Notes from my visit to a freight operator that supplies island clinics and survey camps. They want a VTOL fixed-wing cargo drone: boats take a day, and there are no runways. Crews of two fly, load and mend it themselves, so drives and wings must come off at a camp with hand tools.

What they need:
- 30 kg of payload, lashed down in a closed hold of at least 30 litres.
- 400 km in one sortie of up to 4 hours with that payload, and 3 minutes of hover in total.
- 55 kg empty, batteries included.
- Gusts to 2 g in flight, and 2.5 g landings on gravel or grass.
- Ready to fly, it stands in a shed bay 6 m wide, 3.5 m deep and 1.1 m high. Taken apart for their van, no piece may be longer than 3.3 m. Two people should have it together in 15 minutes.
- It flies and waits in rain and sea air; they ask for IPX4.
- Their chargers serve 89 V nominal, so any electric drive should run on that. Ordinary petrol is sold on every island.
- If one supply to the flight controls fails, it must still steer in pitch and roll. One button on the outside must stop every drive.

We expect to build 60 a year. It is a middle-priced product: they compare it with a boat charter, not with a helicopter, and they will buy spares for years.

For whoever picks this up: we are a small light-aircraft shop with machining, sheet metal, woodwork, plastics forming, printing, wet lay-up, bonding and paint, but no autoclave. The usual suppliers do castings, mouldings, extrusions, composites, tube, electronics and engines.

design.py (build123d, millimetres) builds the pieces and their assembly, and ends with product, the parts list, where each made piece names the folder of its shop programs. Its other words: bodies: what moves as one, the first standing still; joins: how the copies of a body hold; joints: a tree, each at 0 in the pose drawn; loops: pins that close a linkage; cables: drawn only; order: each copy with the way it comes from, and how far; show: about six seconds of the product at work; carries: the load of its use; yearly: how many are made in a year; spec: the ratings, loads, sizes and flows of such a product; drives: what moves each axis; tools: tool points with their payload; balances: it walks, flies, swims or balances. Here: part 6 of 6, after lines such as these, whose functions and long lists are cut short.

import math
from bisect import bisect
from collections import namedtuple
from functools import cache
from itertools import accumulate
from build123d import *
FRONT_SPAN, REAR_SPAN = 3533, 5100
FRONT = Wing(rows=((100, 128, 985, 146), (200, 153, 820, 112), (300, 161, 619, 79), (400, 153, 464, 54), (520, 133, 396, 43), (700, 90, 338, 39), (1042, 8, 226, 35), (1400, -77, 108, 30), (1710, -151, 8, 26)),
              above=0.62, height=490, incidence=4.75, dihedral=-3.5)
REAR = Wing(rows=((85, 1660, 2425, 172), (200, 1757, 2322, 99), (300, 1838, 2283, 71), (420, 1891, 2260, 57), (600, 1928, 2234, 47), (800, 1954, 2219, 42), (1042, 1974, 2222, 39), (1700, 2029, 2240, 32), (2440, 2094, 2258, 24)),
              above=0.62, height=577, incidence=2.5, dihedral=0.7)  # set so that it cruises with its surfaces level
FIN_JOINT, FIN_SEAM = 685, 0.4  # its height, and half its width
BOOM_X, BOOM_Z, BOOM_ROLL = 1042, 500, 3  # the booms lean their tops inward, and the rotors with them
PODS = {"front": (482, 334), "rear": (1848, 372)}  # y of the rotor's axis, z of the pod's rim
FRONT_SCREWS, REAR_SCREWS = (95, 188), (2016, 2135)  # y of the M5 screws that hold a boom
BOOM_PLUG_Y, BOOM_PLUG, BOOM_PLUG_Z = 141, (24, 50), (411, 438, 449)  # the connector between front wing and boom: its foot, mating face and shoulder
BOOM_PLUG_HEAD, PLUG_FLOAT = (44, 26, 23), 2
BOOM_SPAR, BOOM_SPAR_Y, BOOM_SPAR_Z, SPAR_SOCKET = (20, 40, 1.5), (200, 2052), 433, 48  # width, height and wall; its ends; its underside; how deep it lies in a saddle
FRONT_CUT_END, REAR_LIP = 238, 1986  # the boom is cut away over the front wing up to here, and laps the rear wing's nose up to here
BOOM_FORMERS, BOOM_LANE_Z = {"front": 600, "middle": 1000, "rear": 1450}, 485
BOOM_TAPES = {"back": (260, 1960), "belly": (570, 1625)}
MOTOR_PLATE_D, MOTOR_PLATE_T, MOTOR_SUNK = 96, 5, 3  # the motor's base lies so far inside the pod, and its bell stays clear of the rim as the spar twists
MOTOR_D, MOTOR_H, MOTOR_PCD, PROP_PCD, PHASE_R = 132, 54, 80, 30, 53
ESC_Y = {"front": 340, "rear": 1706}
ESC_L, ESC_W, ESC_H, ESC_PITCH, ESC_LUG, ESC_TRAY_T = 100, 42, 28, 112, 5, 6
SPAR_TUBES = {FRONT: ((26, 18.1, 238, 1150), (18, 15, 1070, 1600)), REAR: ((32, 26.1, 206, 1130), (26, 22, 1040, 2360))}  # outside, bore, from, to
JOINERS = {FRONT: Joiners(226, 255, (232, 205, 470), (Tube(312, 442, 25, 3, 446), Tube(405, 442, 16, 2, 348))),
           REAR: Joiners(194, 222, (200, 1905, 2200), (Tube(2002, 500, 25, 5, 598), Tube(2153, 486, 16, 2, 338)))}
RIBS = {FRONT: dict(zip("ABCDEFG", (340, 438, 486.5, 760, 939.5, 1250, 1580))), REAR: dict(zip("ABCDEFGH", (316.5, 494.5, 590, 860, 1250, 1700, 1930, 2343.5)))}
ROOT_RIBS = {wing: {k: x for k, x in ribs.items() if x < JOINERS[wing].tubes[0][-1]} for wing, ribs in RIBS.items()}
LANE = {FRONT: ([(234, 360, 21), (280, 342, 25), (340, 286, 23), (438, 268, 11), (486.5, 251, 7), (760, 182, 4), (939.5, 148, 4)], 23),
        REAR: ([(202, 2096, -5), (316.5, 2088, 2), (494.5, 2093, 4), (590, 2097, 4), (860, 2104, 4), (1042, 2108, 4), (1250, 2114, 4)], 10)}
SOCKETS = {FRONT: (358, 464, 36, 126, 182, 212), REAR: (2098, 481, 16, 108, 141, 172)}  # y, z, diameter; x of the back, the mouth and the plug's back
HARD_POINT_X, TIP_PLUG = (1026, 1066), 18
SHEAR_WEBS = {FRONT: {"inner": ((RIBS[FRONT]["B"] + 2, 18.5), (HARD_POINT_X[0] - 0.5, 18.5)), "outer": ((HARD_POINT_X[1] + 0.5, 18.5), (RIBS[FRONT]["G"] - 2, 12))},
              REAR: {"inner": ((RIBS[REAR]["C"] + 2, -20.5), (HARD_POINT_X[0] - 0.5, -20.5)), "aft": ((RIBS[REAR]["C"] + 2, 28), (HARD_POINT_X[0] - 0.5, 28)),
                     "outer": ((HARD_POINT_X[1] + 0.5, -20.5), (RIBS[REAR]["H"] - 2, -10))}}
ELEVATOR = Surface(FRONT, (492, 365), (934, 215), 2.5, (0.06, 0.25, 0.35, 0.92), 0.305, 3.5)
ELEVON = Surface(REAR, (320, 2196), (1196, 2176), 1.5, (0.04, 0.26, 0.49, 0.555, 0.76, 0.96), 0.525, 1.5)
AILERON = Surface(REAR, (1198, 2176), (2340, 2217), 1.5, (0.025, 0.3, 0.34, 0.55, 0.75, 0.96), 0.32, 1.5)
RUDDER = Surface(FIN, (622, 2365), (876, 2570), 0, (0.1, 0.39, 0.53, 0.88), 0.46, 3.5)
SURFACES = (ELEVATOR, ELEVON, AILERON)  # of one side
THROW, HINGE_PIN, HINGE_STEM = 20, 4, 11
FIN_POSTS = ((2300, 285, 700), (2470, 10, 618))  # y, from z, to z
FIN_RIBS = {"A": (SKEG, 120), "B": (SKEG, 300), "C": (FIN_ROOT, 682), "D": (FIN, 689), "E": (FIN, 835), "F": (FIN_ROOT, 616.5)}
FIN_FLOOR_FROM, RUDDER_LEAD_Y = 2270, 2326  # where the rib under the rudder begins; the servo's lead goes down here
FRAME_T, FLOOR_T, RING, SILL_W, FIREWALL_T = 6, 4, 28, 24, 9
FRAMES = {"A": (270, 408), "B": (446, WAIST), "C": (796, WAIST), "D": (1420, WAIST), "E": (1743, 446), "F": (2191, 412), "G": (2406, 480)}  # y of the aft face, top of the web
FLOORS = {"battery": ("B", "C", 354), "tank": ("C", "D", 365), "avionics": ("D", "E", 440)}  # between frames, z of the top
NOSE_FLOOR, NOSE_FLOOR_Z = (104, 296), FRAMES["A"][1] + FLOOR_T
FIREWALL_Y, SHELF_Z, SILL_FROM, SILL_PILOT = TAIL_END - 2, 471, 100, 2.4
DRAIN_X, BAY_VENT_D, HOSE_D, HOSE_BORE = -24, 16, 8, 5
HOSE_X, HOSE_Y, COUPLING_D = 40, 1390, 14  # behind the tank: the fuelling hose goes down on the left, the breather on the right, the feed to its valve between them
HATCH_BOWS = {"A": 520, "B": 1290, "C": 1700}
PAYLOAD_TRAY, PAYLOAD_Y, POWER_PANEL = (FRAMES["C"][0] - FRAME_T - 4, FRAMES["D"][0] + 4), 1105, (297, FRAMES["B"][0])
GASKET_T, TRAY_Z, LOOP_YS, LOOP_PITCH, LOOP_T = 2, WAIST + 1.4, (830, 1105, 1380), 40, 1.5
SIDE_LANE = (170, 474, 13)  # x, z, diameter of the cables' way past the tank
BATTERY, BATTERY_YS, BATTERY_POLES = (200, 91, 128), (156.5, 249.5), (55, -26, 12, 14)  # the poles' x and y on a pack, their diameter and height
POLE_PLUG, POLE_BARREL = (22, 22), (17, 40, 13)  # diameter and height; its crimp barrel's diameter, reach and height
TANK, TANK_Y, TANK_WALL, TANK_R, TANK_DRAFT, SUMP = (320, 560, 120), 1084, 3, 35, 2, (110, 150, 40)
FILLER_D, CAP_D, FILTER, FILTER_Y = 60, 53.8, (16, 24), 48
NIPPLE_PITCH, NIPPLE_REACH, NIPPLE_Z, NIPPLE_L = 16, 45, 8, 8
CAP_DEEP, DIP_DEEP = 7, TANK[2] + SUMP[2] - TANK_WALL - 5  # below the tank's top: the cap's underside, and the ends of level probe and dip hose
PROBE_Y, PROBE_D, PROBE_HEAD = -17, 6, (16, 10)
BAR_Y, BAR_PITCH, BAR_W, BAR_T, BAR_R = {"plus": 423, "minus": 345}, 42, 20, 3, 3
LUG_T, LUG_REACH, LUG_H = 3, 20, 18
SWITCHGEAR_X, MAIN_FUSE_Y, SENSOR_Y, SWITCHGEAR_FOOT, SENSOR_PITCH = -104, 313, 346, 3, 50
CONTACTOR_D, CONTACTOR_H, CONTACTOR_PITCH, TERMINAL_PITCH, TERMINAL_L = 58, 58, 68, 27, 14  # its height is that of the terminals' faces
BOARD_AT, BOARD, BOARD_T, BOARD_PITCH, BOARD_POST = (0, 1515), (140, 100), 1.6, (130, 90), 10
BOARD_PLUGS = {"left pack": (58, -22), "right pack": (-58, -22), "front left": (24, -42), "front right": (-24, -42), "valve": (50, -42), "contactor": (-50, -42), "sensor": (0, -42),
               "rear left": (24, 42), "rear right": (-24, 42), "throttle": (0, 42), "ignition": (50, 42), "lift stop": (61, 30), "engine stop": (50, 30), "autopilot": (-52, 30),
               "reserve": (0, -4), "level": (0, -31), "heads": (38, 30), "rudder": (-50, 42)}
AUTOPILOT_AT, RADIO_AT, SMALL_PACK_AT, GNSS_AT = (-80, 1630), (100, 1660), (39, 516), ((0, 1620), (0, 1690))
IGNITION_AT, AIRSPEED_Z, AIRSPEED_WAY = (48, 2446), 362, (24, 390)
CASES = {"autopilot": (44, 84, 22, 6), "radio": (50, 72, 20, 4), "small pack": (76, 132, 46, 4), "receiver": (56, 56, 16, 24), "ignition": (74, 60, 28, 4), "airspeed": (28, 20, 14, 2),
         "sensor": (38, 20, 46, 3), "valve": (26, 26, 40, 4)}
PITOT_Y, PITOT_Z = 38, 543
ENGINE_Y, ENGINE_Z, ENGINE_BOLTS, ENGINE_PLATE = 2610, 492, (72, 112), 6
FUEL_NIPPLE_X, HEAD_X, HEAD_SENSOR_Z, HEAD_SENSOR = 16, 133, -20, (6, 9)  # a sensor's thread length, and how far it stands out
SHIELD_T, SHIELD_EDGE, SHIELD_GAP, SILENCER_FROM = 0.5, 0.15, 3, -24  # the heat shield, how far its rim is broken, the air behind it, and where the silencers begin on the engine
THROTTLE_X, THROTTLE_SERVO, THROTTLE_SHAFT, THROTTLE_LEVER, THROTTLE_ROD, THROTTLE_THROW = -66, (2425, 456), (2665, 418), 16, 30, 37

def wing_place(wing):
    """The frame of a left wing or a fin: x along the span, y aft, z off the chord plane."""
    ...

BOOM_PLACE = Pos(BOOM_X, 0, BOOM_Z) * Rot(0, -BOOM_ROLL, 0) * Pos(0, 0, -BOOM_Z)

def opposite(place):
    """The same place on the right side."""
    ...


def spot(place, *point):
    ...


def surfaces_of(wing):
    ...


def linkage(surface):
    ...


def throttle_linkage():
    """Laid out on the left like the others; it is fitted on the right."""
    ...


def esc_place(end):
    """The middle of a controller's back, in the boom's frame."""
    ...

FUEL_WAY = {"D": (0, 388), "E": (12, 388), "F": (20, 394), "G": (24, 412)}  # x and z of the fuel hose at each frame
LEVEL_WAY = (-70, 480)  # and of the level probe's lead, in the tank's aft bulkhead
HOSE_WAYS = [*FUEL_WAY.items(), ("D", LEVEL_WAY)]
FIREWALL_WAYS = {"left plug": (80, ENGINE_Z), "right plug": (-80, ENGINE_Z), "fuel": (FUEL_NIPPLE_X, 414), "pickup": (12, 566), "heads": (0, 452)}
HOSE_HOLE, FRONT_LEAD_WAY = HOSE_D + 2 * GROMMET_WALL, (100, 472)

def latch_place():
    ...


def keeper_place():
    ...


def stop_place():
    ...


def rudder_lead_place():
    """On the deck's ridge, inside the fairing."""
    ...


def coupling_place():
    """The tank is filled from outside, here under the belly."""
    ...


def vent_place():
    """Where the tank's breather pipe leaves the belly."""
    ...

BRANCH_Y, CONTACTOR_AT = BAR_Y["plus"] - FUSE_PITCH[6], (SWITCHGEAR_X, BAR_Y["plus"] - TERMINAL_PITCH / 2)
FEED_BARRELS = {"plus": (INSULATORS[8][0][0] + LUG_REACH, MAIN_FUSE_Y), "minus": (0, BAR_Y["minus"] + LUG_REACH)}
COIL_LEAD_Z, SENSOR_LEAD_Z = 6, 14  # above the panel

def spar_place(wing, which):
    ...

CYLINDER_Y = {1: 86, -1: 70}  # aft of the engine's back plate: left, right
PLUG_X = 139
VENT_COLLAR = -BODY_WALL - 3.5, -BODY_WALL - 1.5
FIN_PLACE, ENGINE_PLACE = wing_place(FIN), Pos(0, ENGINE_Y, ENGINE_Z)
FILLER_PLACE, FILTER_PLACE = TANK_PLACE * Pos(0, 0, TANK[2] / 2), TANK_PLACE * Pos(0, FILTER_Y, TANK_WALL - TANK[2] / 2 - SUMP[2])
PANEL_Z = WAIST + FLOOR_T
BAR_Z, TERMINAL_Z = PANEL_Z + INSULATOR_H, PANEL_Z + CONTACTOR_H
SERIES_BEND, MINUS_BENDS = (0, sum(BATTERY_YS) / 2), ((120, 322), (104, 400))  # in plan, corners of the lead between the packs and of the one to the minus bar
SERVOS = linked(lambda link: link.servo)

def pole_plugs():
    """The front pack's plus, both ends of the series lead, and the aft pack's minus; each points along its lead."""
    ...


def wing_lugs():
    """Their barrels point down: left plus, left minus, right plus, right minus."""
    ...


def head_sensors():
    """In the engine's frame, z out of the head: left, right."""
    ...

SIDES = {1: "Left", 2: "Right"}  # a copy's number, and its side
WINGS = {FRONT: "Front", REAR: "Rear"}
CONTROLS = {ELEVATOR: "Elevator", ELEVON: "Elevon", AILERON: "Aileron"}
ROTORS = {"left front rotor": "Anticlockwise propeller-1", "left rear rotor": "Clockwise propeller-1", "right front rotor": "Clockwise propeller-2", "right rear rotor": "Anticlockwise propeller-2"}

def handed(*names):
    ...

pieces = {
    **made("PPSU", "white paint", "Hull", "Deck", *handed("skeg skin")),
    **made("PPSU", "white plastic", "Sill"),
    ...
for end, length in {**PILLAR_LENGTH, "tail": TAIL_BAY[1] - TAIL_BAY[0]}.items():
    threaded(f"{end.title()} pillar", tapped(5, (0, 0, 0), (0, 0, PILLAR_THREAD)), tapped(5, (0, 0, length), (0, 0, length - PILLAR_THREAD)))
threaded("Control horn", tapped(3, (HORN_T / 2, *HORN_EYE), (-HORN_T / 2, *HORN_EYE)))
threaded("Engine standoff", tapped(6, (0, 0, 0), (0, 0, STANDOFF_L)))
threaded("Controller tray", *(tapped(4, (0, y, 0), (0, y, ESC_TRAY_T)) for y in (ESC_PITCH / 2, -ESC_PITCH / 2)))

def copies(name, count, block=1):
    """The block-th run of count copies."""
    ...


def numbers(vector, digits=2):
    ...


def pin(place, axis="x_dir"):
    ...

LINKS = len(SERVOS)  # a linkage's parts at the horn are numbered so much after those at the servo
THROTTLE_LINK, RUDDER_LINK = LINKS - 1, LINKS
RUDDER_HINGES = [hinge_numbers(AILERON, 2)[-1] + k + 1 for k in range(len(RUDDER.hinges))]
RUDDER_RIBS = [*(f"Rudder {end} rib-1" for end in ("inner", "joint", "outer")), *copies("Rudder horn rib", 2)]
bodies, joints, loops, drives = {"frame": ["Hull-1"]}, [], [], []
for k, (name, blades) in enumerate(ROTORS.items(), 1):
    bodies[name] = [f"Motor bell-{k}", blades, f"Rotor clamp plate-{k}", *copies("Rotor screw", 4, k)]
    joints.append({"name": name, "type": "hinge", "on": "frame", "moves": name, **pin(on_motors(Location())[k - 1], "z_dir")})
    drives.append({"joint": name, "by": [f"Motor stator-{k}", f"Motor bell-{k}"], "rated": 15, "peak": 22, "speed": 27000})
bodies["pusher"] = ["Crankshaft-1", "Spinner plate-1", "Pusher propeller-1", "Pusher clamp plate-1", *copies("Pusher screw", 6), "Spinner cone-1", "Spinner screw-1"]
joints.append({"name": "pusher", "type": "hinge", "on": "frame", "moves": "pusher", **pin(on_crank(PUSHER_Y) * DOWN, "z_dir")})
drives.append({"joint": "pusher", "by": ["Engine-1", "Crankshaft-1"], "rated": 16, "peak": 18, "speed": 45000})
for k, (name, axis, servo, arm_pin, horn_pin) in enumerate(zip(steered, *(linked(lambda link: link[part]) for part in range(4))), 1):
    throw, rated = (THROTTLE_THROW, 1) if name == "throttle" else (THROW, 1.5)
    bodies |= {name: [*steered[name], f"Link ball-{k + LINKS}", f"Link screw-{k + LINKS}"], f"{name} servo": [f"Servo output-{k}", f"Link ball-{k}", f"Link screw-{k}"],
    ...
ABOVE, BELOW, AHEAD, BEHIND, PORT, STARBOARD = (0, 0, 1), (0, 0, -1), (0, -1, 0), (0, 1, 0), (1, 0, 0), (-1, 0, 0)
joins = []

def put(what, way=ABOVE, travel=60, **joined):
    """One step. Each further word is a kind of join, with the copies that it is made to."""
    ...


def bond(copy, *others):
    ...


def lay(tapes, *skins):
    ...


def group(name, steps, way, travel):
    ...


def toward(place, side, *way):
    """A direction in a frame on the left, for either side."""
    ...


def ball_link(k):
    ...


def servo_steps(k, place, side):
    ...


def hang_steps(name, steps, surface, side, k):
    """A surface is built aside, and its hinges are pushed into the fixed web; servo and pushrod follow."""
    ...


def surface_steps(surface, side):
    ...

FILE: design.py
def wing_steps(wing, side):
    """The leads are drawn through the ribs before the upper skin goes on, and the boom's are laid before it is closed; the order lists no cables."""
    name, own, place = WINGS[wing], f"{SIDES[side]} {WINGS[wing].lower()}", wing_place(wing)
    lower, upper, root, hard, cap = (f"{own} {part}-1" for part in ("lower skin", "upper skin", "root block", "hard point", "tip"))
    spars = [f"{name} {which} spar-{side}" for which in ("inner", "outer")]
    up, along_spar = toward(place, side, *ABOVE), toward(spar_place(wing, 0), side, *ABOVE)
    (*_, inner_end), (*_, outer_start, outer_end) = SPAR_TUBES[wing]
    main, drag = [reach for *_, reach in JOINERS[wing].tubes]
    ribs = {x: f"{name} rib {k}-{side}" for k, x in RIBS[wing].items()}

    def thread(first, last, end):
        return [put(copy, along_spar, round(1.04 * (end - x)) + 30) for x, copy in ribs.items() if first < x < last]

    def sleeve(which, reach):
        return put(f"{name} {which} wing sleeve-{side}", toward(Location(), side, *PORT), reach, glue=[root, *(copy for x, copy in ribs.items() if x < reach)])

    ladder = [put(root), put(spars[0], along_spar, glue=[root]), *thread(0, drag, inner_end), sleeve("drag", drag), *thread(drag, main, inner_end), sleeve("main", main),
              *thread(main, HARD_POINT_X[0], inner_end), put(hard, along_spar, inner_end - HARD_POINT_X[0] + 40),
              put(spars[1], along_spar, inner_end - outer_start + 20, glue=spars[:1]), *thread(inner_end, outer_end, outer_end)]
    ladder += [put(grommet, toward(place, side, *PORT), 8, press=[ribs[x]]) for grommet, x in zip(copies(f"{name} grommet", len(ROOT_RIBS[wing]), side), ROOT_RIBS[wing].values())]
    shear = {f"{name} {which} web-{side}": [copy for x, copy in ribs.items() if first < x < last] for which, ((first, _), (last, _)) in SHEAR_WEBS[wing].items()}
    ladder += [*(put(web, up, glue=crossed) for web, crossed in shear.items()), put(copies("Lock insert", 2, 2 * side - (wing is FRONT)), ABOVE, 70, press=[root])]
    inboard = toward(Location(), side, *STARBOARD)
    ladder += [put(f"{name} plug-{side}", inboard, 30), put(copies("Plug screw", 2, 2 * side - (wing is FRONT)), inboard, 60)]
    if wing is FRONT:
        ladder += [put(copies("Boom insert", 2, 2 * side - 1), toward(BOOM_PLACE, side, *BELOW), 40, glue=[hard]), put(f"Boom plug-{side}", toward(BOOM_PLACE, side, *ABOVE), 40, glue=[hard])]
    else:
        ladder.append(put(copies("Boom limiter", 2, 2 * side), toward(BOOM_PLACE, side, *ABOVE), 40, glue=[hard]))
    surfaces = surfaces_of(wing)
    webs = [f"{CONTROLS[surface]} cove web-{side}" for surface in surfaces]
    bond(lower, root, hard, *ribs.values(), *shear)
    return [put(lower), put([f"{SIDES[side]} servo frame-{SURFACES.index(surface) + 1}" for surface in surfaces], up, glue=[lower]),
            *group(f"{own} ladder".lower(), ladder, up, 160), put(webs, up, glue=[lower]), put(cap, up, glue=[lower]), lay([f"{own} nose tape-1"], lower, upper),
            put(upper, up, 160, glue=[lower, root, hard, cap, *ribs.values(), *shear, *webs]), *(step for surface in surfaces for step in surface_steps(surface, side))]


def boom_steps(side):
    """Saddles, formers, clamp plates and trays are gathered on the spar, and the skins close round them."""
    hand, spar = SIDES[side], f"Boom spar-{side}"
    inner, outer, (front, rear) = f"{hand} inner boom skin-1", f"{hand} outer boom skin-1", [f"{hand} {end} saddle-1" for end in PODS]
    up, down, out = (toward(BOOM_PLACE, side, *way) for way in (ABOVE, BELOW, PORT))
    formers, motors = {y: f"{name.title()} boom former-{side}" for name, y in BOOM_FORMERS.items()}, (2 * side - 1, 2 * side)
    nose = [put(front), put(copies("Boom limiter", 2, 2 * side - 1), up, 80, glue=[front]), put(f"Socket mount-{side}", up, 20, press=[front]), put(f"Boom socket-{side}", up, 20, glue=[f"Socket mount-{side}"])]
    frame = [put(spar), *(put(former, BEHIND, BOOM_SPAR_Y[1] - y + 10) for y, former in formers.items()), *group(f"{hand} front saddle".lower(), nose, AHEAD, 60),
             *group(f"{hand} rear saddle".lower(), [put(rear), put(copies("Boom insert", 2, 2 * side), down, 60, glue=[rear])], BEHIND, 60)]
    for k in motors:
        under, over = copies("Spar clamp plate", 2, k)
        frame += [put([under, f"Controller tray-{k}"], down, 20, glue=[spar]), put(copies("Spar spacer", 4, k), up, 50, glue=[under]), put(over, up, 20, glue=[spar])]
    bond(front, spar)
    bond(inner, front, rear, *formers.values())
    steps = [put(inner), *group(f"{hand} boom frame".lower(), frame, out, 70), lay([f"Boom {seam} tape-{side}" for seam in BOOM_TAPES], inner, outer), put(outer, out, 90, glue=[inner, front, rear, *formers.values()])]
    for k, end in zip(motors, PODS):
        motor = [f"Motor base-{k}", f"Motor stator-{k}", *copies("Motor bearing", 2, k), f"Motor bell-{k}"]
        steps += [put(f"Speed controller-{k}", down, 90), put(copies("Controller screw", 2, k), down, 90),
                  *group(f"motor {k}", [put(f"Motor plate-{k}"), put(copies(f"{end.title()} pillar", 4, side), up), put(copies("Pillar screw", 4, k), down, 30),
                                        put(motor, down), put(copies("Motor screw", 4, k), up, 120)], down, 160), put(copies("Pod screw", 4, k), up, 100)]
    return steps


def rigging_steps():
    """Each wing slides on to its own two joiners. They go on in pairs, and all before the booms, so that the aircraft stays on its feet."""
    for wing, name in WINGS.items():
        for side, hand in SIDES.items():
            yield from group(f"{hand} {name} wing".lower(), wing_steps(wing, side), toward(Location(), side, *PORT), 450)
            yield put(copies("Lock screw", 2, 2 * side - (wing is FRONT)), ABOVE, 80)


def side_steps(side):
    """The boom comes in along the wings with its nose raised, and is set down on its plug."""
    hand, up = SIDES[side].lower(), toward(BOOM_PLACE, side, *ABOVE)
    across = BOOM_PLACE if side == 1 else opposite(BOOM_PLACE)
    path = [numbers(toward(Location(), side, *move)) for move in ((300, 0, 0), (0, 0, -30), (1400, 0, 0))]
    return [{"group": f"{hand} boom", "steps": boom_steps(side)}, {"put": [f"@{hand} boom"], "turn": {**pin(across * Pos(0, REAR_LIP - 10, BOOM_Z + 6)), "angle": -0.8}, "path": path},
            put(copies("Boom screw", 4, side), up, 100)]


def fuselage_steps():
    hull, frames = ["Hull-1"], {k: f"Frame {k}-1" for k in FRAMES}
    floors = {name: f"{name.title()} floor-1" for name in FLOORS}
    for name, (fore, aft, _) in FLOORS.items():
        bond(floors[name], *hull, frames[fore], frames[aft])
    bond("Nose cone-1", *hull)
    bond(frames["A"], *hull)
    wing_root = [put(frames["A"]), put(copies("Root plate", 2), BEHIND, 20, glue=[frames["A"], frames["B"]])]
    avionics = [put(floors["avionics"]), put(copies("Board post", 4)), put(copies("Post screw", 4), BELOW, 20)]
    grommets = [*zip(copies("Hose grommet", len(HOSE_WAYS)), (k for k, _ in HOSE_WAYS)), *zip(copies("Lane grommet", 4), "CCDD")]
    steps = [put(hull), put("Vent grommet-1", toward(vent_place(), 1, *BELOW), 20, press=hull), put("Vent pipe-1", toward(vent_place(), 1, *BELOW), 70, press=["Vent grommet-1"]),
             put("Fuelling coupling-1", toward(coupling_place(), 1, *ABOVE), 40), put("Coupling nut-1", toward(coupling_place(), 1, *BELOW), 40),
             put(list(frames.values())[1:], ABOVE, 320, glue=hull), *group("first frame", wing_root, ABOVE, 320), *(put(grommet, AHEAD, 12, press=[frames[k]]) for grommet, k in grommets),
             put("Airspeed sensor-1", AHEAD, 20, glue=[frames["A"]]),  # on foam tape
             put("Gear block-1", ABOVE, 220, glue=[*hull, frames["A"], frames["B"]]), put(copies("Gear plate", 2), ABOVE, 160, glue=["Gear block-1"]),
             put(floors["battery"], ABOVE, 320), *group("tank floor", [put(floors["tank"]), put(copies("Valve nut", 2), BELOW, 20, press=[floors["tank"]])], ABOVE, 320),
             put("Nose floor-1", ABOVE, 120, glue=[*hull, frames["A"]]),
             put("Fin post collar-1", ABOVE, 140, glue=hull), *group("avionics floor", avionics, ABOVE, 260),
             put("Keel-1", ABOVE, 200, glue=[*hull, frames["G"]]), put("Keel insert-1", BEHIND, 20, press=["Keel-1"]),
             put(copies("Frame limiter", 4), BEHIND, 20, glue=[frames["G"]]), put(copies("Tail pillar", 2, 2), BEHIND, 170, glue=["Keel-1"]), put(copies("Tail pillar", 2), BEHIND, 30),
             put("Tail bow-1", BEHIND, 40, glue=copies("Tail pillar", 2)), put(copies("Module washer", 4), AHEAD, 20), put(copies("Module screw", 4), AHEAD, 30),
             put(copies("Side plate", 2), ABOVE, 220, glue=[frames["E"], frames["F"]])]
    for (wing, name), plate in zip(WINGS.items(), ("Root plate", "Side plate")):
        steps.append(put([f"{name} {which} body sleeve-1" for which in ("main", "drag")], PORT, 560, glue=[*hull, *copies(plate, 2)]))
        for side, way in (1, PORT), (2, STARBOARD):
            steps += [put(f"{which.title()} lock ring-{2 * side - (wing is FRONT)}", way, 20, glue=[f"{name} {which} body sleeve-1"]) for which in ("main", "drag")]
            steps.append(put(f"{name} socket-{side}", way, glue=[f"{plate}-{side}", *(hull if wing is FRONT else [])]))
    deck = [put("Deck-1", glue=[*hull, frames["E"], frames["F"], frames["G"], "Tail bow-1"]), put("Strut collar-1", BELOW, 100, glue=["Deck-1"]),
            put("Deck grommet-1", toward(rudder_lead_place(), 1, *ABOVE), 20, press=["Deck-1"]),
            put("Stop button-1", toward(stop_place(), 1, *ABOVE), 30), put("Button nut-1", toward(stop_place(), 1, *BELOW), 30)]
    return [*steps, put("Latch backing-2", STARBOARD, 20, glue=hull), put("Latch backing-4", PORT, 20, glue=hull), put(copies("Sill", 2), ABOVE, glue=[*hull, *(frames[k] for k in "ABCD")]),
            *(put(f"Hatch seal-{side}", glue=[f"Sill-{side}"]) for side in SIDES),
            *group("nose", [put("Nose cone-1"), put("Pitot probe-1", glue=["Nose cone-1"])], ABOVE, 200),
            lay([f"{tape}-1" for tape in handed("deck tape")], *hull, "Deck-1"),
            *group("deck", deck, ABOVE, 200), put("Front hatch seal-1", glue=["Nose cone-1"]), put("Rear hatch seal-1", glue=[frames["E"]])]


def fin_steps():
    posts, strut, rib = ["Front fin post-1", "Rear fin post-1"], ["Tail strut-1"], {k: f"Fin rib {k}-1" for k in FIN_RIBS}
    sleeve = ["Strut sleeve-1"]
    steps = [put(sleeve, BELOW, 400, glue=["Keel-1"]), put(strut, BELOW, 600, glue=[*sleeve, "Strut collar-1"]), put(posts[0], ABOVE, 700, glue=["Fin post collar-1", "Deck-1"]), put(posts[1], ABOVE, 850, glue=[*strut, "Deck-1"]),
             put(rib["B"], BELOW, 320, glue=[posts[0], *sleeve]), put(rib["A"], BELOW, 140, glue=strut), put("Skeg shoe-1", BELOW, glue=strut),
             put(rib["F"], ABOVE, 190, glue=posts), put(rib["C"], ABOVE, glue=posts[:1]), put(rib["D"], ABOVE, glue=posts[:1])]
    skeg, fairing, fin = ([f"{name}-1" for name in handed(skin)] for skin in ("skeg skin", "fin fairing", "fin skin"))
    lower, root, upper, web = [rib["A"], rib["B"], "Skeg shoe-1"], [rib["F"], rib["C"]], [rib["E"], "Fin tip-1"], "Rudder cove web-1"
    right = [put(fin[1], glue=[fin[0], rib["D"], web, *upper]), put("Rudder servo frame-1", PORT, glue=fin[1:])]
    return [*steps, put(skeg[0], PORT, glue=lower), put(skeg[1], STARBOARD, glue=[skeg[0], *lower]),
            put(fairing[0], PORT, glue=root), put(fin[0], PORT, glue=[rib["D"]]), put(web, STARBOARD, glue=[fairing[0], fin[0]]), put(upper, STARBOARD, glue=fin[:1]),
            put(fairing[1], STARBOARD, glue=[fairing[0], web, *root]), *group("right fin skin", right, STARBOARD, 60)]


def rudder_steps():
    (left, right), (left_foot, right_foot), spar = *([f"{name}-1" for name in handed(skin)] for skin in ("rudder skin", "rudder foot skin")), "Rudder spar-1"
    for n in RUDDER_HINGES:
        bond(f"Hinge tongue-{n}", spar)
        bond(f"Hinge fork-{n}", "Rudder cove web-1")
    body = [put(left), put(spar, STARBOARD, glue=[left]), put(RUDDER_RIBS[1:], STARBOARD, glue=[left]), put(left_foot, PORT, glue=[spar, RUDDER_RIBS[1]]), put(RUDDER_RIBS[0], STARBOARD, glue=[left_foot]),
            put(right, STARBOARD, glue=[left, spar, *RUDDER_RIBS[1:]]), put(right_foot, STARBOARD, glue=[left_foot, spar, *RUDDER_RIBS[:2]]),
            put("Control horn-7", STARBOARD, glue=[right, spar, *RUDDER_RIBS[3:]]),
            *(put([f"Hinge fork-{n}", f"Hinge tongue-{n}"], toward(linkage(RUDDER).axis, 2, *AHEAD), 30) for n in RUDDER_HINGES)]
    return hang_steps("rudder", body, RUDDER, 2, RUDDER_LINK)


def gear_steps():
    return [put("Gear pad-1", BELOW, glue=["Hull-1"]), put(copies("Gear limiter", 4), BELOW, 70, glue=["Gear block-1"]), put("Gear bow-1", BELOW),
            put(copies("Gear bolt", 4), BELOW, 100), put(copies("Gear washer", 4), ABOVE, 30), put(copies("Gear nut", 4), ABOVE, 30)]


def equipment_steps():
    """The straps are threaded through their floors' hand holes first, and lie open until their loads are in; they are drawn shut."""
    cap = [put("Filler cap-1", press=["Filler bush-1"]), put("Vent valve-1", BELOW, 20, press=["Filler cap-1"]), put("Level probe-1", ABOVE, 170, press=["Filler cap-1"])]
    tank = [put("Fuel tank-1"), put("Filler bush-1", ABOVE, 20, press=["Fuel tank-1"]), {"put": ["Fuel filter-1"], "path": [[0, 0, 20], [0, 4 - FILTER_Y, 0], [0, 0, 180]]}, *group("filler cap", cap, ABOVE, 170)]
    joins.append(["Fuel filter-1", "Fuel tank-1", "rests"])
    panel = [put("Power panel-1"), *(put([*copies(f"Bar {part}", 7), *copies(f"Fuse {part}", 2)], way, 30) for part, way in (("insulator", ABOVE), ("insulator washer", BELOW), ("insulator screw", BELOW))),
             put("Contactor-1"), put(copies("Contactor bolt", 2), ABOVE, 90), put(copies("Contactor nut", 2), BELOW, 20),
             put(["Bus bar-1", "Plus bar-1", "Main fuse-1"]), put(["Fuse link-1", "Current sensor-1"]), put(copies("Switchgear bolt", 2), ABOVE, 70),
             put(["Feed lug-1", "Fuse lug-1", *copies("Cable lug", 4)]), put(copies("Branch fuse", 2)), put([*copies("Bar washer", 7), *copies("Terminal washer", 4)]),
             put([*copies("Bar bolt", 7), *copies("Fuse bolt", 2), *copies("Bar nut", 2)]), put("Bar cover-1", ABOVE, 90), put(copies("Switchgear bolt", 2, 2), ABOVE, 90), put(copies("Switchgear nut", 4), BELOW, 20)]
    straps = {"Tank strap-1": ["Fuel tank-1"], "Tank strap-2": ["Fuel tank-1"], "Avionics strap-1": copies("Avionics battery", 2), "Battery strap-1": ["Lift battery-1"], "Battery strap-2": ["Lift battery-2"]}
    joins.extend([strap, load, "tie"] for strap, loads in straps.items() for load in loads)  # each is captive in its floor's two slots
    return [put("Fuel valve-1", ABOVE, 160), put(copies("Valve screw", 2), ABOVE, 160), *group("tank", tank, ABOVE, 200),
            put([*copies("Lift battery", 2), *copies("Avionics battery", 2)], ABOVE, 180), {"put": list(straps), "in_place": "tied"},
            *group("power panel", panel, ABOVE, 60), put(copies("Panel screw", 4), ABOVE, 20), put(copies("Pole plug", 4), ABOVE, 30),
            put("Tray gasket-1", glue=[*copies("Sill", 2), "Frame C-1", "Frame D-1"]), put("Payload tray-1"), put(copies("Lashing loop", 6), ABOVE, 20), put(copies("Tray screw", 12), ABOVE, 20),
            put("Avionics board-1", ABOVE, 80), put(copies("Board screw", 4), ABOVE, 20),
            put(["Autopilot-1", "Radio-1", *copies("Satellite receiver", 2)], ABOVE, 90, glue=["Avionics floor-1"])]  # on hook-and-loop tape


def engine_steps():
    """The power module is built on the bench and slid into the tail; the engine follows."""
    module = [put("Firewall-1"), put(copies("Firewall limiter", 5), AHEAD, 20, glue=["Firewall-1"]), put(copies("Grommet", len(FIREWALL_WAYS)), BEHIND, 20, press=["Firewall-1"]),
              put(copies("Engine buffer", 4), BEHIND), put(copies("Buffer washer", 4), AHEAD, 20), put(copies("Buffer nut", 4), AHEAD, 20),
              put("Tail shelf-1", AHEAD, 30, glue=["Firewall-1"]), put("Ignition box-1", glue=["Tail shelf-1"]),  # the box lies on foam tape
              put("Right servo frame-4", BELOW, glue=["Tail shelf-1"]), *servo_steps(7, Location(), 2), put(ball_link(7), STARBOARD, 20), put("Link screw-7", STARBOARD, 20),
              put("Throttle rod-1", BEHIND, 30, glue=["Ball link-7"]), put("Throttle sleeve-1", BEHIND, 240, glue=copies("Throttle rod", 2)),
              put("Throttle rod-2", BEHIND, 30, glue=[f"Ball link-{THROTTLE_LINK + LINKS}"]), put(ball_link(THROTTLE_LINK + LINKS), BEHIND, 30),
              put(copies("Engine standoff", 4), BEHIND, 30)]
    return [*group("power module", module, BEHIND, 200), put(copies("Shield spacer", 5), BEHIND, 20), put("Heat shield-1", BEHIND, 130), put(copies("Module screw", 9)[4:], BEHIND, 30),
            put(["Engine-1", "Crankshaft-1", "Throttle lever-1", "Left silencer-1", "Right silencer-1"], BEHIND, 160), put(copies("Engine screw", 4), BEHIND, 30), put(f"Link screw-{THROTTLE_LINK + LINKS}", STARBOARD, 12),
            put("Head sensor-1", PORT, 20), put("Head sensor-2", STARBOARD, 20)]


def closing_steps():
    """The hatch goes on, and the propellers last. In use the two latches open and the hatch lifts off; they are drawn shut."""
    outward = [toward(place, side, *ABOVE) for side in SIDES for place in (latch_place(), keeper_place())]
    hatch = [put("Hatch-1"), put([f"Hatch bow {k}-1" for k in HATCH_BOWS], BELOW, 220, glue=["Hatch-1"]), *(put(f"Latch backing-{k}", -Vector(outward[k - 1]), 20, glue=["Hatch-1"]) for k in (1, 3))]
    steps = group("hatch", hatch, ABOVE, 220)
    for side in SIDES:
        steps += [put([f"Latch-{side}", f"Keeper-{side}"], outward[2 * side - 2], 30), *(put(copies("Latch screw", 2, k), outward[k - 1], 20) for k in (2 * side - 1, 2 * side))]
    for k, blades in enumerate(ROTORS.values(), 1):
        down = toward(BOOM_PLACE, (k + 1) // 2, *BELOW)
        steps += [put(blades, down, 30), put(f"Rotor clamp plate-{k}", down, 20), put(copies("Rotor screw", 4, k), down, 30)]
    return [*steps, *(put(what, BEHIND, 100) for what in ("Spinner plate-1", "Pusher propeller-1", "Pusher clamp plate-1", copies("Pusher screw", 6), "Spinner cone-1", "Spinner screw-1"))]


order = [*fuselage_steps(), *fin_steps(), *rudder_steps(), *gear_steps(), *equipment_steps(), *engine_steps(),
         put([f"{name} {which} joiner-1" for name in WINGS.values() for which in ("main", "drag")], PORT, 850), *rigging_steps(), *side_steps(1), *side_steps(2), *closing_steps()]


# ================================================================ the product: cables and hoses, all
def drawn(d, finish, through):
    return {"d": d, "finish": f"{finish} rubber", "through": [["frame", numbers(point), numbers(way.normalized(), 3)] for point, way in through]}


def cable(d, finish, *points, ends=(None, None)):
    """Through points on the airframe; ends gives the way in which it leaves the first and meets the last."""
    points = [Vector(p) for p in points]
    ways = [((point - before).normalized() + (after - point).normalized()) for before, point, after in zip(points, points[1:], points[2:])]
    ways = [Vector(ends[0] or points[1] - points[0]), *ways, Vector(ends[1] or points[-1] - points[-2])]
    return drawn(d, finish, zip(points, ways))


def laid(d, finish, *corners):
    """Straight from corner to corner, with bends of three diameters' radius."""
    corners, r = [Vector(p) for p in corners], 3 * d
    ways = [(after - before).normalized() for before, after in zip(corners, corners[1:])]
    through = [(corners[0], ways[0])]
    for corner, before, after in zip(corners[1:], ways, ways[1:]):
        half = math.radians(before.get_angle(after)) / 2
        if half > 0.5:
            through += [(corner - before * r * math.tan(half), before), (corner + (after - before).normalized() * r * (1 / math.cos(half) - 1), before + after), (corner + after * r * math.tan(half), after)]
        elif half > 0.01:
            through += [(corner - before * r * math.tan(half), before), (corner + after * r * math.tan(half), after)]
    return drawn(d, finish, [*through, (corners[-1], ways[-1])])

def on_right(left):
    return {**left, "through": [[body, [-x, y, z], [-u, v, w]] for body, (x, y, z), (u, v, w) in left["through"]]}


def lane(wing, dy, dz, until):
    """From a wing's plug along the holes in its ribs."""
    y, z, *_, plug = SOCKETS[wing]
    return [(plug, y + dy, z + dz), *(spot(wing_place(wing), x, y + dy, z + dz) for x, y, z in LANE[wing][0] if x <= until)]


def servo_lead(surface, dy, dz):
    servo = linkage(surface).servo
    return cable(3, "grey", *lane(surface.wing, dy, dz, servo.position.X - 100), *(spot(servo, x, -2, 0) for x in (-66, -39)), ends=(PORT, None))


def in_boom(*points):
    return [spot(BOOM_PLACE, *point) for point in points]


def boom_cables():
    """Supply and CAN through the front wing to the boom's plug, and from its socket to each controller; three phases from each to its motor."""
    front, rear = (ESC_Y[end] - ESC_L / 2 for end in PODS)
    head, post, mouth, z = BOOM_PLUG_Y + BOOM_PLUG_HEAD[1] / 2, FRONT_SCREWS[1], BOOM_SPAR_Y[0] + SPAR_SOCKET, BOOM_SPAR_Z - ESC_TRAY_T - 11
    for d, finish, dy, dz, end in (10.5, "red", 0, 5.3, 12), (10.5, "black", 0, -5.3, -12), (3, "grey", -8.5, 0, 0):
        plug = spot(BOOM_PLACE, -BOOM_PLUG[0] / 2, BOOM_PLUG_Y + end, BOOM_PLUG_Z[0] + 6)
        yield cable(d, finish, *lane(FRONT, dy, dz, BOOM_X), plug - (22, 0, -1), plug, ends=(PORT, None))

    def over_spar(x, up):
        return [(x, y, BOOM_LANE_Z + up) for y in (400, BOOM_FORMERS["rear"] + 20)]

    for side, finish in (1, "red"), (-1, "black"):
        x, low, high = side * 17.5, BOOM_PLUG_Z[2] + 5, BOOM_PLUG_Z[2] + 14
        yield cable(8.5, finish, *in_boom((x, head, low), (x, post + 10, low - 1), (x, mouth, z + 16), (x - side, front, z)), ends=(BEHIND, BEHIND))
        yield laid(8.5, finish, *in_boom((x, head, high), (x, mouth, high), (x, 310, high + 18), *over_spar(side * 4.5, -2), (x, 1530, high + 18), (x - side, rear - 30, z), (x - side, rear, z)))
    top = BOOM_PLUG_Z[2] + 21
    yield laid(3, "grey", *in_boom((15, head, top), (15, mouth + 2, top), (11.7, mouth + 10, top), (11.7, mouth + 20, z + 8), (7, front - 10, z - 6), (7, front, z - 6)))
    yield laid(3, "grey", *in_boom((-15, head, top), (-15, mouth, top), (-14, 310, top + 20), *over_spar(0, 5), (-11.7, 1570, top + 16), (-11.7, 1590, z + 8), (-7, rear - 20, z - 6), (-7, rear, z - 6)))
    for end, (y, rim) in PODS.items():
        for x, finish in (-7, "yellow"), (0, "blue"), (7, "orange"):
            start, low = ESC_Y[end] + ESC_L / 2, esc_place(end).position.Z - ESC_H + 9
            yield laid(6, finish, *in_boom((x, start, low), (x, y - PHASE_R, low), (x, y - PHASE_R, rim + MOTOR_SUNK - 12)))


def board_plug(name):
    return Vector(*BOARD_AT, FLOORS["avionics"][2] + BOARD_POST + BOARD_T) + Vector(BOARD_PLUGS[name])


def from_board(name, d, *points, meets=None, finish="grey"):
    """Up from its plug to the height of the first point; meets is the way in which it comes to the last."""
    plug, (*points, end) = board_plug(name), map(Vector, points)
    lead_in = [end - Vector(meets) * 4 * d] if meets else []
    return laid(d, finish, plug, (plug.X, plug.Y, points[0].Z), *points, *lead_in, end)


def side_lane(side, dx, dz):
    """Forward past the tank, through the grommets of both its bulkheads."""
    x, z, _ = SIDE_LANE
    return [(side * (x + dx), y, z + dz) for y in (FRAMES["D"][0] + 20, FRAMES["C"][0] - 24)]


def power_cables():
    _, reach, high = POLE_BARREL
    plus, fore, aft, minus = (spot(place, reach, 0, high) for place in pole_plugs())
    lug, over = BAR_Z + BAR_T + LUG_H, PANEL_Z + 96
    yield laid(14, "red", fore, (*SERIES_BEND, fore.Z), aft)
    yield laid(14, "red", plus, spot(pole_plugs()[0], reach + 25, 0, high), spot(pole_plugs()[0], reach + 100, 0, high + over - plus.Z), *((*FEED_BARRELS["plus"], z) for z in (over, lug)))
    yield laid(14, "black", minus, (*MINUS_BENDS[0], minus.Z), (*MINUS_BENDS[1], over), *((*FEED_BARRELS["minus"], z) for z in (over, lug)))
    y, z, _, back, *_ = SOCKETS[FRONT]
    for place, finish, dy in zip(wing_lugs(), ("red", "black"), (7, -7)):
        barrel = spot(place, LUG_REACH, 0, LUG_H)
        feed = laid(10.5, finish, barrel, (barrel.X, barrel.Y, z - 8), (back - 12, y + dy, z - 8), (back, y + dy, z - 8))
        yield from (feed, on_right(feed))
    for pack, x, dy in zip(BATTERY_YS, (-154, -150), (0, -3.5)):  # the packs' thermistors
        way = (-BATTERY[0] / 2, pack + 24), (x + 26, pack + 24), (x, POWER_PANEL[0]), (x, SENSOR_Y + dy), (SWITCHGEAR_X - CASES["sensor"][0] / 2, SENSOR_Y + dy)
        yield laid(3, "grey", *((*at, PANEL_Z + SENSOR_LEAD_Z) for at in way))


def signal_cables():
    floor, (y, z, _, back, *_), (rear_y, rear_z, _, rear_back, *_) = FLOORS["avionics"][2], SOCKETS[FRONT], SOCKETS[REAR]
    (way_x, way_z), wall, (pack_x, pack_y) = FRONT_LEAD_WAY, FRAMES["B"][0], SMALL_PACK_AT
    for side, hand, meets in (1, "left", PORT), (-1, "right", STARBOARD):
        yield from_board(f"{hand} pack", 7, (side * 140, 1486, 476), *side_lane(side, 0, -3), (side * 120, 690, 430), (side * pack_x, pack_y + CASES["small pack"][1] / 2, FLOORS["battery"][2] + 30), meets=AHEAD, finish="red")
        yield from_board(f"front {hand}", 4, (side * 146, 1466, 486), *side_lane(side, 0, 4.3), (side * 130, 600, 480), *((side * way_x, at, way_z + 2) for at in (wall + 14, wall - 40)), (side * back, y, z + 11), meets=meets)
        yield from_board(f"rear {hand}", 4, (side * 36, 1715, 490), (side * 56, 1820, 476), (side * 62, 2040, 472), (side * rear_back, rear_y, rear_z), meets=meets)
    coil = Vector(*CONTACTOR_AT, PANEL_Z + COIL_LEAD_Z) + (0, CONTACTOR_D / 2, 0)
    meter = Vector(SWITCHGEAR_X - CASES["sensor"][0] / 2, SENSOR_Y + 3.5, PANEL_Z + SENSOR_LEAD_Z)
    yield from_board("contactor", 3, (-140, 1454, 478), *side_lane(-1, -4, 1.8), (-136, 600, 476), coil, meets=AHEAD)
    yield from_board("sensor", 3, (-150, 1476, 491), *side_lane(-1, 4, 1.8), (-146, 600, 482), (-146, 480, meter.Z), (-156, 440, meter.Z), (-156, meter.Y, meter.Z), meter)
    valve, inlet = Vector(CASES["valve"][0] / 2, HOSE_Y + 8, FLOORS["tank"][2] + 30), Vector(side_lane(1, -4, 1.8)[0])
    yield from_board("valve", 3, (140, 1454, 478), inlet, inlet - (0, 42, 0), (100, HOSE_Y + 14, valve.Z + 20), (HOSE_X, HOSE_Y + 12, valve.Z), valve, meets=STARBOARD)
    servo = opposite(throttle_linkage().servo)
    yield from_board("throttle", 3, (6, 1590, 498), (24, 1743, 474), (30, 2191, 450), (52, 2380, 440), spot(servo, 106, -2, 0), spot(servo, 39, -2, 0))
    yield from_board("rudder", 3, (-46, 1590, 512), (-20, 1743, 530), (-22, RUDDER_LEAD_Y, 540), *((0, RUDDER_LEAD_Y, z) for z in (540, FIN_JOINT + 14)), *(spot(SERVOS[-1], x, -2, 0) for x in (76, 39)))
    yield from_board("ignition", 3, (70, 1725, 492), (70, 1830, 468), (44, 2191, 468), (IGNITION_AT[0], 2380, SHELF_Z + 18), (IGNITION_AT[0], IGNITION_AT[1] - CASES["ignition"][1] / 2, SHELF_Z + 18))
    for name, dx in ("lift stop", 2), ("engine stop", -2):
        yield from_board(name, 3, (70 + dx, 1580, 506), (70 + dx, 1743, 540), (48 + dx, 2120, 532), *(spot(stop_place(), dx, 0, z) for z in (-36, -22)))
    (level_x, level_z), probe = LEVEL_WAY, spot(FILLER_PLACE, 0, PROBE_Y - PROBE_HEAD[0] / 2, NIPPLE_Z)
    yield from_board("level", 3, (-12, 1486, 498), (level_x, 1486, 498), *((level_x, FRAMES["D"][0] + dy, level_z) for dy in (14, -20)),
                     *((level_x, at, probe.Z) for at in (HOSE_Y - 20, probe.Y - 18)), probe - (0, 18, 0), probe)
    pilot = Vector(*AUTOPILOT_AT, floor + CASES["autopilot"][2])
    yield from_board("autopilot", 4, pilot + (4, -30, 22), pilot + (4, -30, 0))
    yield from_board("reserve", 3, pilot + (-8, -36, 14), pilot + (-8, -36, 0))
    for (x, y), high, dy in (RADIO_AT, CASES["radio"][2], 16), *((at, CASES["receiver"][2], 32 * k) for k, at in enumerate(GNSS_AT)):
        yield cable(3, "grey", pilot + (12, dy, 0), ((x + pilot.X) / 2, (y + pilot.Y + dy) / 2, floor + 44), (x - 16, y - 12, floor + high), ends=(ABOVE, BELOW))
    face, (hole_x, hole_z) = FRAMES["A"][0] - FRAME_T, AIRSPEED_WAY
    sensor = Vector(CASES["airspeed"][0] / 2, face - CASES["airspeed"][2] / 2, AIRSPEED_Z)
    yield laid(3, "grey", pilot + (-10, -14, 0), pilot + (-10, -14, 48), (120, 1500, 504), (150, 1476, 491), *side_lane(1, 4, 1.8), (134, 600, 470), *((way_x, at, way_z - 3) for at in (wall + 10, wall - 19)),
               (way_x - 6, wall - 22, 410), (hole_x, face + 20, hole_z), (hole_x, sensor.Y - 5, hole_z), sensor + (12, 0, 0), sensor)
    for x in 1.6, -1.6:  # total and static pressure
        yield cable(3, "white", (x, PITOT_Y, PITOT_Z - 38), (x, 60, 444), (x, NOSE_FLOOR[0], 396), (3 * x, 200, AIRSPEED_Z + 4), (3 * x, face - CASES["airspeed"][2], AIRSPEED_Z), ends=(BELOW, BEHIND))


def engine_cables():
    box, wall = Vector(*IGNITION_AT, SHELF_Z) + (0, CASES["ignition"][1] / 2, 20), (FIREWALL_Y - FIREWALL_T - 4, FIREWALL_Y + SHIELD_GAP + 3)
    for side, hand in (1, "left"), (-1, "right"):
        x, z = FIREWALL_WAYS[f"{hand} plug"]
        start, cap = box + (22 * side, 0, 0), Vector(side * PLUG_X, ENGINE_Y + CYLINDER_Y[side] - 30, z)
        yield laid(7, "black", start, start + (0, 24, 0), *((x, y, z) for y in (FIREWALL_Y - 36, FIREWALL_Y + 18)), cap - (0, 18, 0), cap)
    x, z = FIREWALL_WAYS["pickup"]
    yield cable(3, "black", box + (0, -10, 8), (24, 2500, 545), *((x, y, z) for y in wall), (8, ENGINE_Y + 20, z), (0, ENGINE_Y + 64, ENGINE_Z + 42), ends=(ABOVE, BELOW))
    x, z = FIREWALL_WAYS["heads"]
    for side, place in zip((1, -1), head_sensors()):
        tail, dx = spot(ENGINE_PLACE * place, 0, 0, HEAD_SENSOR[1]), 1.4 * side
        yield from_board("heads", 2.5, (44 + dx, 1600, 482), (44 + dx, 1743, 466), (40 + dx, 2191, 442), *((57 + dx, y, 439) for y in (2380, 2460)), (x + dx, 2520, z), (x + dx, FIREWALL_Y + 24, z),
                         (side * 70, FIREWALL_Y + 24, z + 8), (tail.X + side * 9, ENGINE_Y + 10, tail.Z), tail + (side * 9, 0, 0), tail, finish="black")
    clunk, floor = spot(FILTER_PLACE, 0, -FILTER[1] / 2 - NIPPLE_L, FILTER[0] / 2), FLOORS["tank"][2]
    yield laid(HOSE_D, "yellow", spot(FILLER_PLACE, 0, 0, -CAP_DEEP - NIPPLE_L), (0, TANK_Y, clunk.Z), clunk)
    yield laid(HOSE_D, "yellow", *(spot(FILLER_PLACE, NIPPLE_PITCH, 0, -deep) for deep in (CAP_DEEP + NIPPLE_L, DIP_DEEP)))  # the dip hose fills the tank from below, and empties it
    ends = {1: [(HOSE_X, HOSE_Y, floor + 20), spot(coupling_place(), 0, 0, -20 - NIPPLE_L)], 0: [(0, HOSE_Y, floor + CASES["valve"][2] + NIPPLE_L)],
            -1: [(-HOSE_X, HOSE_Y, floor + 20), *(spot(vent_place(), 0, 0, VENT_COLLAR[0] - NIPPLE_L - up) for up in (10, 0))]}
    for side, down in ends.items():  # fuelling, feed and breather
        nipple = spot(FILLER_PLACE, side * NIPPLE_PITCH, NIPPLE_REACH, NIPPLE_Z)
        yield laid(HOSE_D, "yellow", nipple, nipple + (0, 20, 0), *((side * HOSE_X, y, nipple.Z) for y in (HOSE_Y - 90, HOSE_Y)), *down)
    way = [(x, FRAMES[name][0] + dy, z) for name, (x, z) in FUEL_WAY.items() for dy in (-FRAME_T - 2, 10)]
    x, z = FIREWALL_WAYS["fuel"]
    yield cable(HOSE_D, "yellow", (0, HOSE_Y + CASES["valve"][1] / 2 + NIPPLE_L, way[0][2]), *way[1:], (23, FIN_POSTS[1][0] + 20, z), *((x, y, z) for y in wall), (x, THROTTLE_SHAFT[0] - 32, z), ends=(BEHIND, BEHIND))


left_cables = [*boom_cables(), servo_lead(ELEVATOR, 8.5, 0), servo_lead(ELEVON, 1.7, 0), servo_lead(AILERON, -1.7, 0)]


def rotors_turn(turns):
    """Diagonal rotors turn the same way."""
    return {name: 360 * turns * (1 if blades.startswith("Anti") else -1) for name, blades in ROTORS.items()}


def steer(pitch, roll):
    """Elevators against elevons for pitch, left against right for roll; the rudder goes with the ailerons, against their adverse yaw."""
    return {"left elevator": -pitch, "right elevator": -pitch, "left elevon": pitch, "right elevon": pitch, "left aileron": roll, "right aileron": -roll, "rudder": roll}


product = {
    "name": "Tandem-wing VTOL cargo drone",
    "yearly": 60,
    "pieces": pieces,
    "bodies": bodies,
    "joins": joins,
    "joints": joints,
    "loops": loops,
    "drives": drives,
    "balances": True,
    "tools": [{"on": "Payload tray-1", "at": [0, PAYLOAD_Y, TRAY_Z + FRAME_T], "payload_kg": 30}],
    "carries": [{"on": ["Payload tray-1"], "newtons": 300}],
    # Lift rail, 89 V. With these skins, cables, full tank and 30 kg it weighs 109 kg. The drive is sized for 110 kg: 280 A in hover and 15 N m at a front rotor.
    #   Two 12S packs in series feed the panel by 50 mm2; 20 x 3 bars lead from the 400 A main fuse through current sensor and contactor. For each side a 200 A fuse and a
    #   25 mm2 silicone pair run through the front wing and its two plugs to the boom's socket, and from there a 16 mm2 pair to each controller (150 A). Three phases of
    #   8 AWG go on to each motor, which is commutated without sensors and braked electrically. One CAN bus with its own ground core commands the controllers,
    #   whose inputs are isolated and which report the voltage; the two rear ones terminate it. The current sensor reports current and both packs' thermistors on it.
    # Servo rails, 7.4 V, 4.7 A together on average: two 2S packs, each by 2.5 mm2. The left one feeds elevators and ailerons (12 A at stall), the right one
    #   elevons, rudder and throttle (12 A), so either steers in pitch and roll. Each servo has a 4 A fuse, and holds its own position sensor.
    #   With the rails below they give 7.5 A, for 6.7 hours on the 50 of 60 Ah that lie above the regulators' 6.5 V. A pack's own protection reads its thermistor.
    # Lift channel, 7.4 V, 0.5 A, to the contactor's coil; engine channel, 7.4 V, 1.2 A, to ignition and fuel valve. Each takes both packs through a fuse and an ideal diode each, and has
    #   its own lead to its own contact of the stop button, which so cuts lift motors, engine and fuel. Each holds itself on until the autopilot clears it or the button opens it.
    # Logic rails, 5 V, 1.4 A: a regulator on each pack, each by its own lead to one of the autopilot's two inputs, and from there to radio, both receivers and the airspeed sensor.
    #   The left one feeds the level probe and the right one the current sensor, through 0.25 A fuses.
    # The crank pickup times the ignition, whose tachometer output goes to the autopilot with both heads' temperatures and the fuel level.
    # Fuel, 3 litres an hour, 6 hours to dry: the carburettor's own diaphragm pump draws it through clunk filter, valve and NBR hose 5 x 8. The tank is filled and emptied through the
    #   coupling in the belly and the dip hose. Filling ends when the probe reads 18 litres, where the vent valve's float shuts; as the fuel warms, its relief lets out air only.
    #   The engine is started from outside, on its spinner; if it stops, the rotors land the aircraft.
    # Each grey lead holds its supply, return and signal cores in one sheath, and so does an avionics pack's; the cores are not drawn
    # Hoses and leads are drawn to the tips of their nipples and plugs; the hose clips are not drawn
    # The power module's leads and its hose have slack to draw it out; they are drawn taut
    "cables": [*left_cables, *map(on_right, left_cables), *power_cables(), *signal_cables(), *engine_cables()],
    "order": order,
    "show": [{"move": rotors_turn(3), "seconds": 1.5, "steady": True},
             {"move": {**rotors_turn(6), "pusher": -720, "throttle": THROTTLE_THROW}, "seconds": 1.5, "steady": True},
             {"move": {**rotors_turn(7), "pusher": -1440, **steer(THROW, 0)}, "seconds": 1, "steady": True},
             {"move": {"pusher": -2160, **steer(-THROW, THROW)}, "seconds": 1, "steady": True},
             {"move": {"pusher": -2880, **steer(0, -THROW)}, "seconds": 1, "steady": True},
             {"move": {"pusher": -3240, "throttle": 0, **steer(0, 0)}, "seconds": 0.5, "steady": True}],
    "spec": {"size": [REAR_SPAN, None, 930], "grams": 55000, "volts": 89},
}
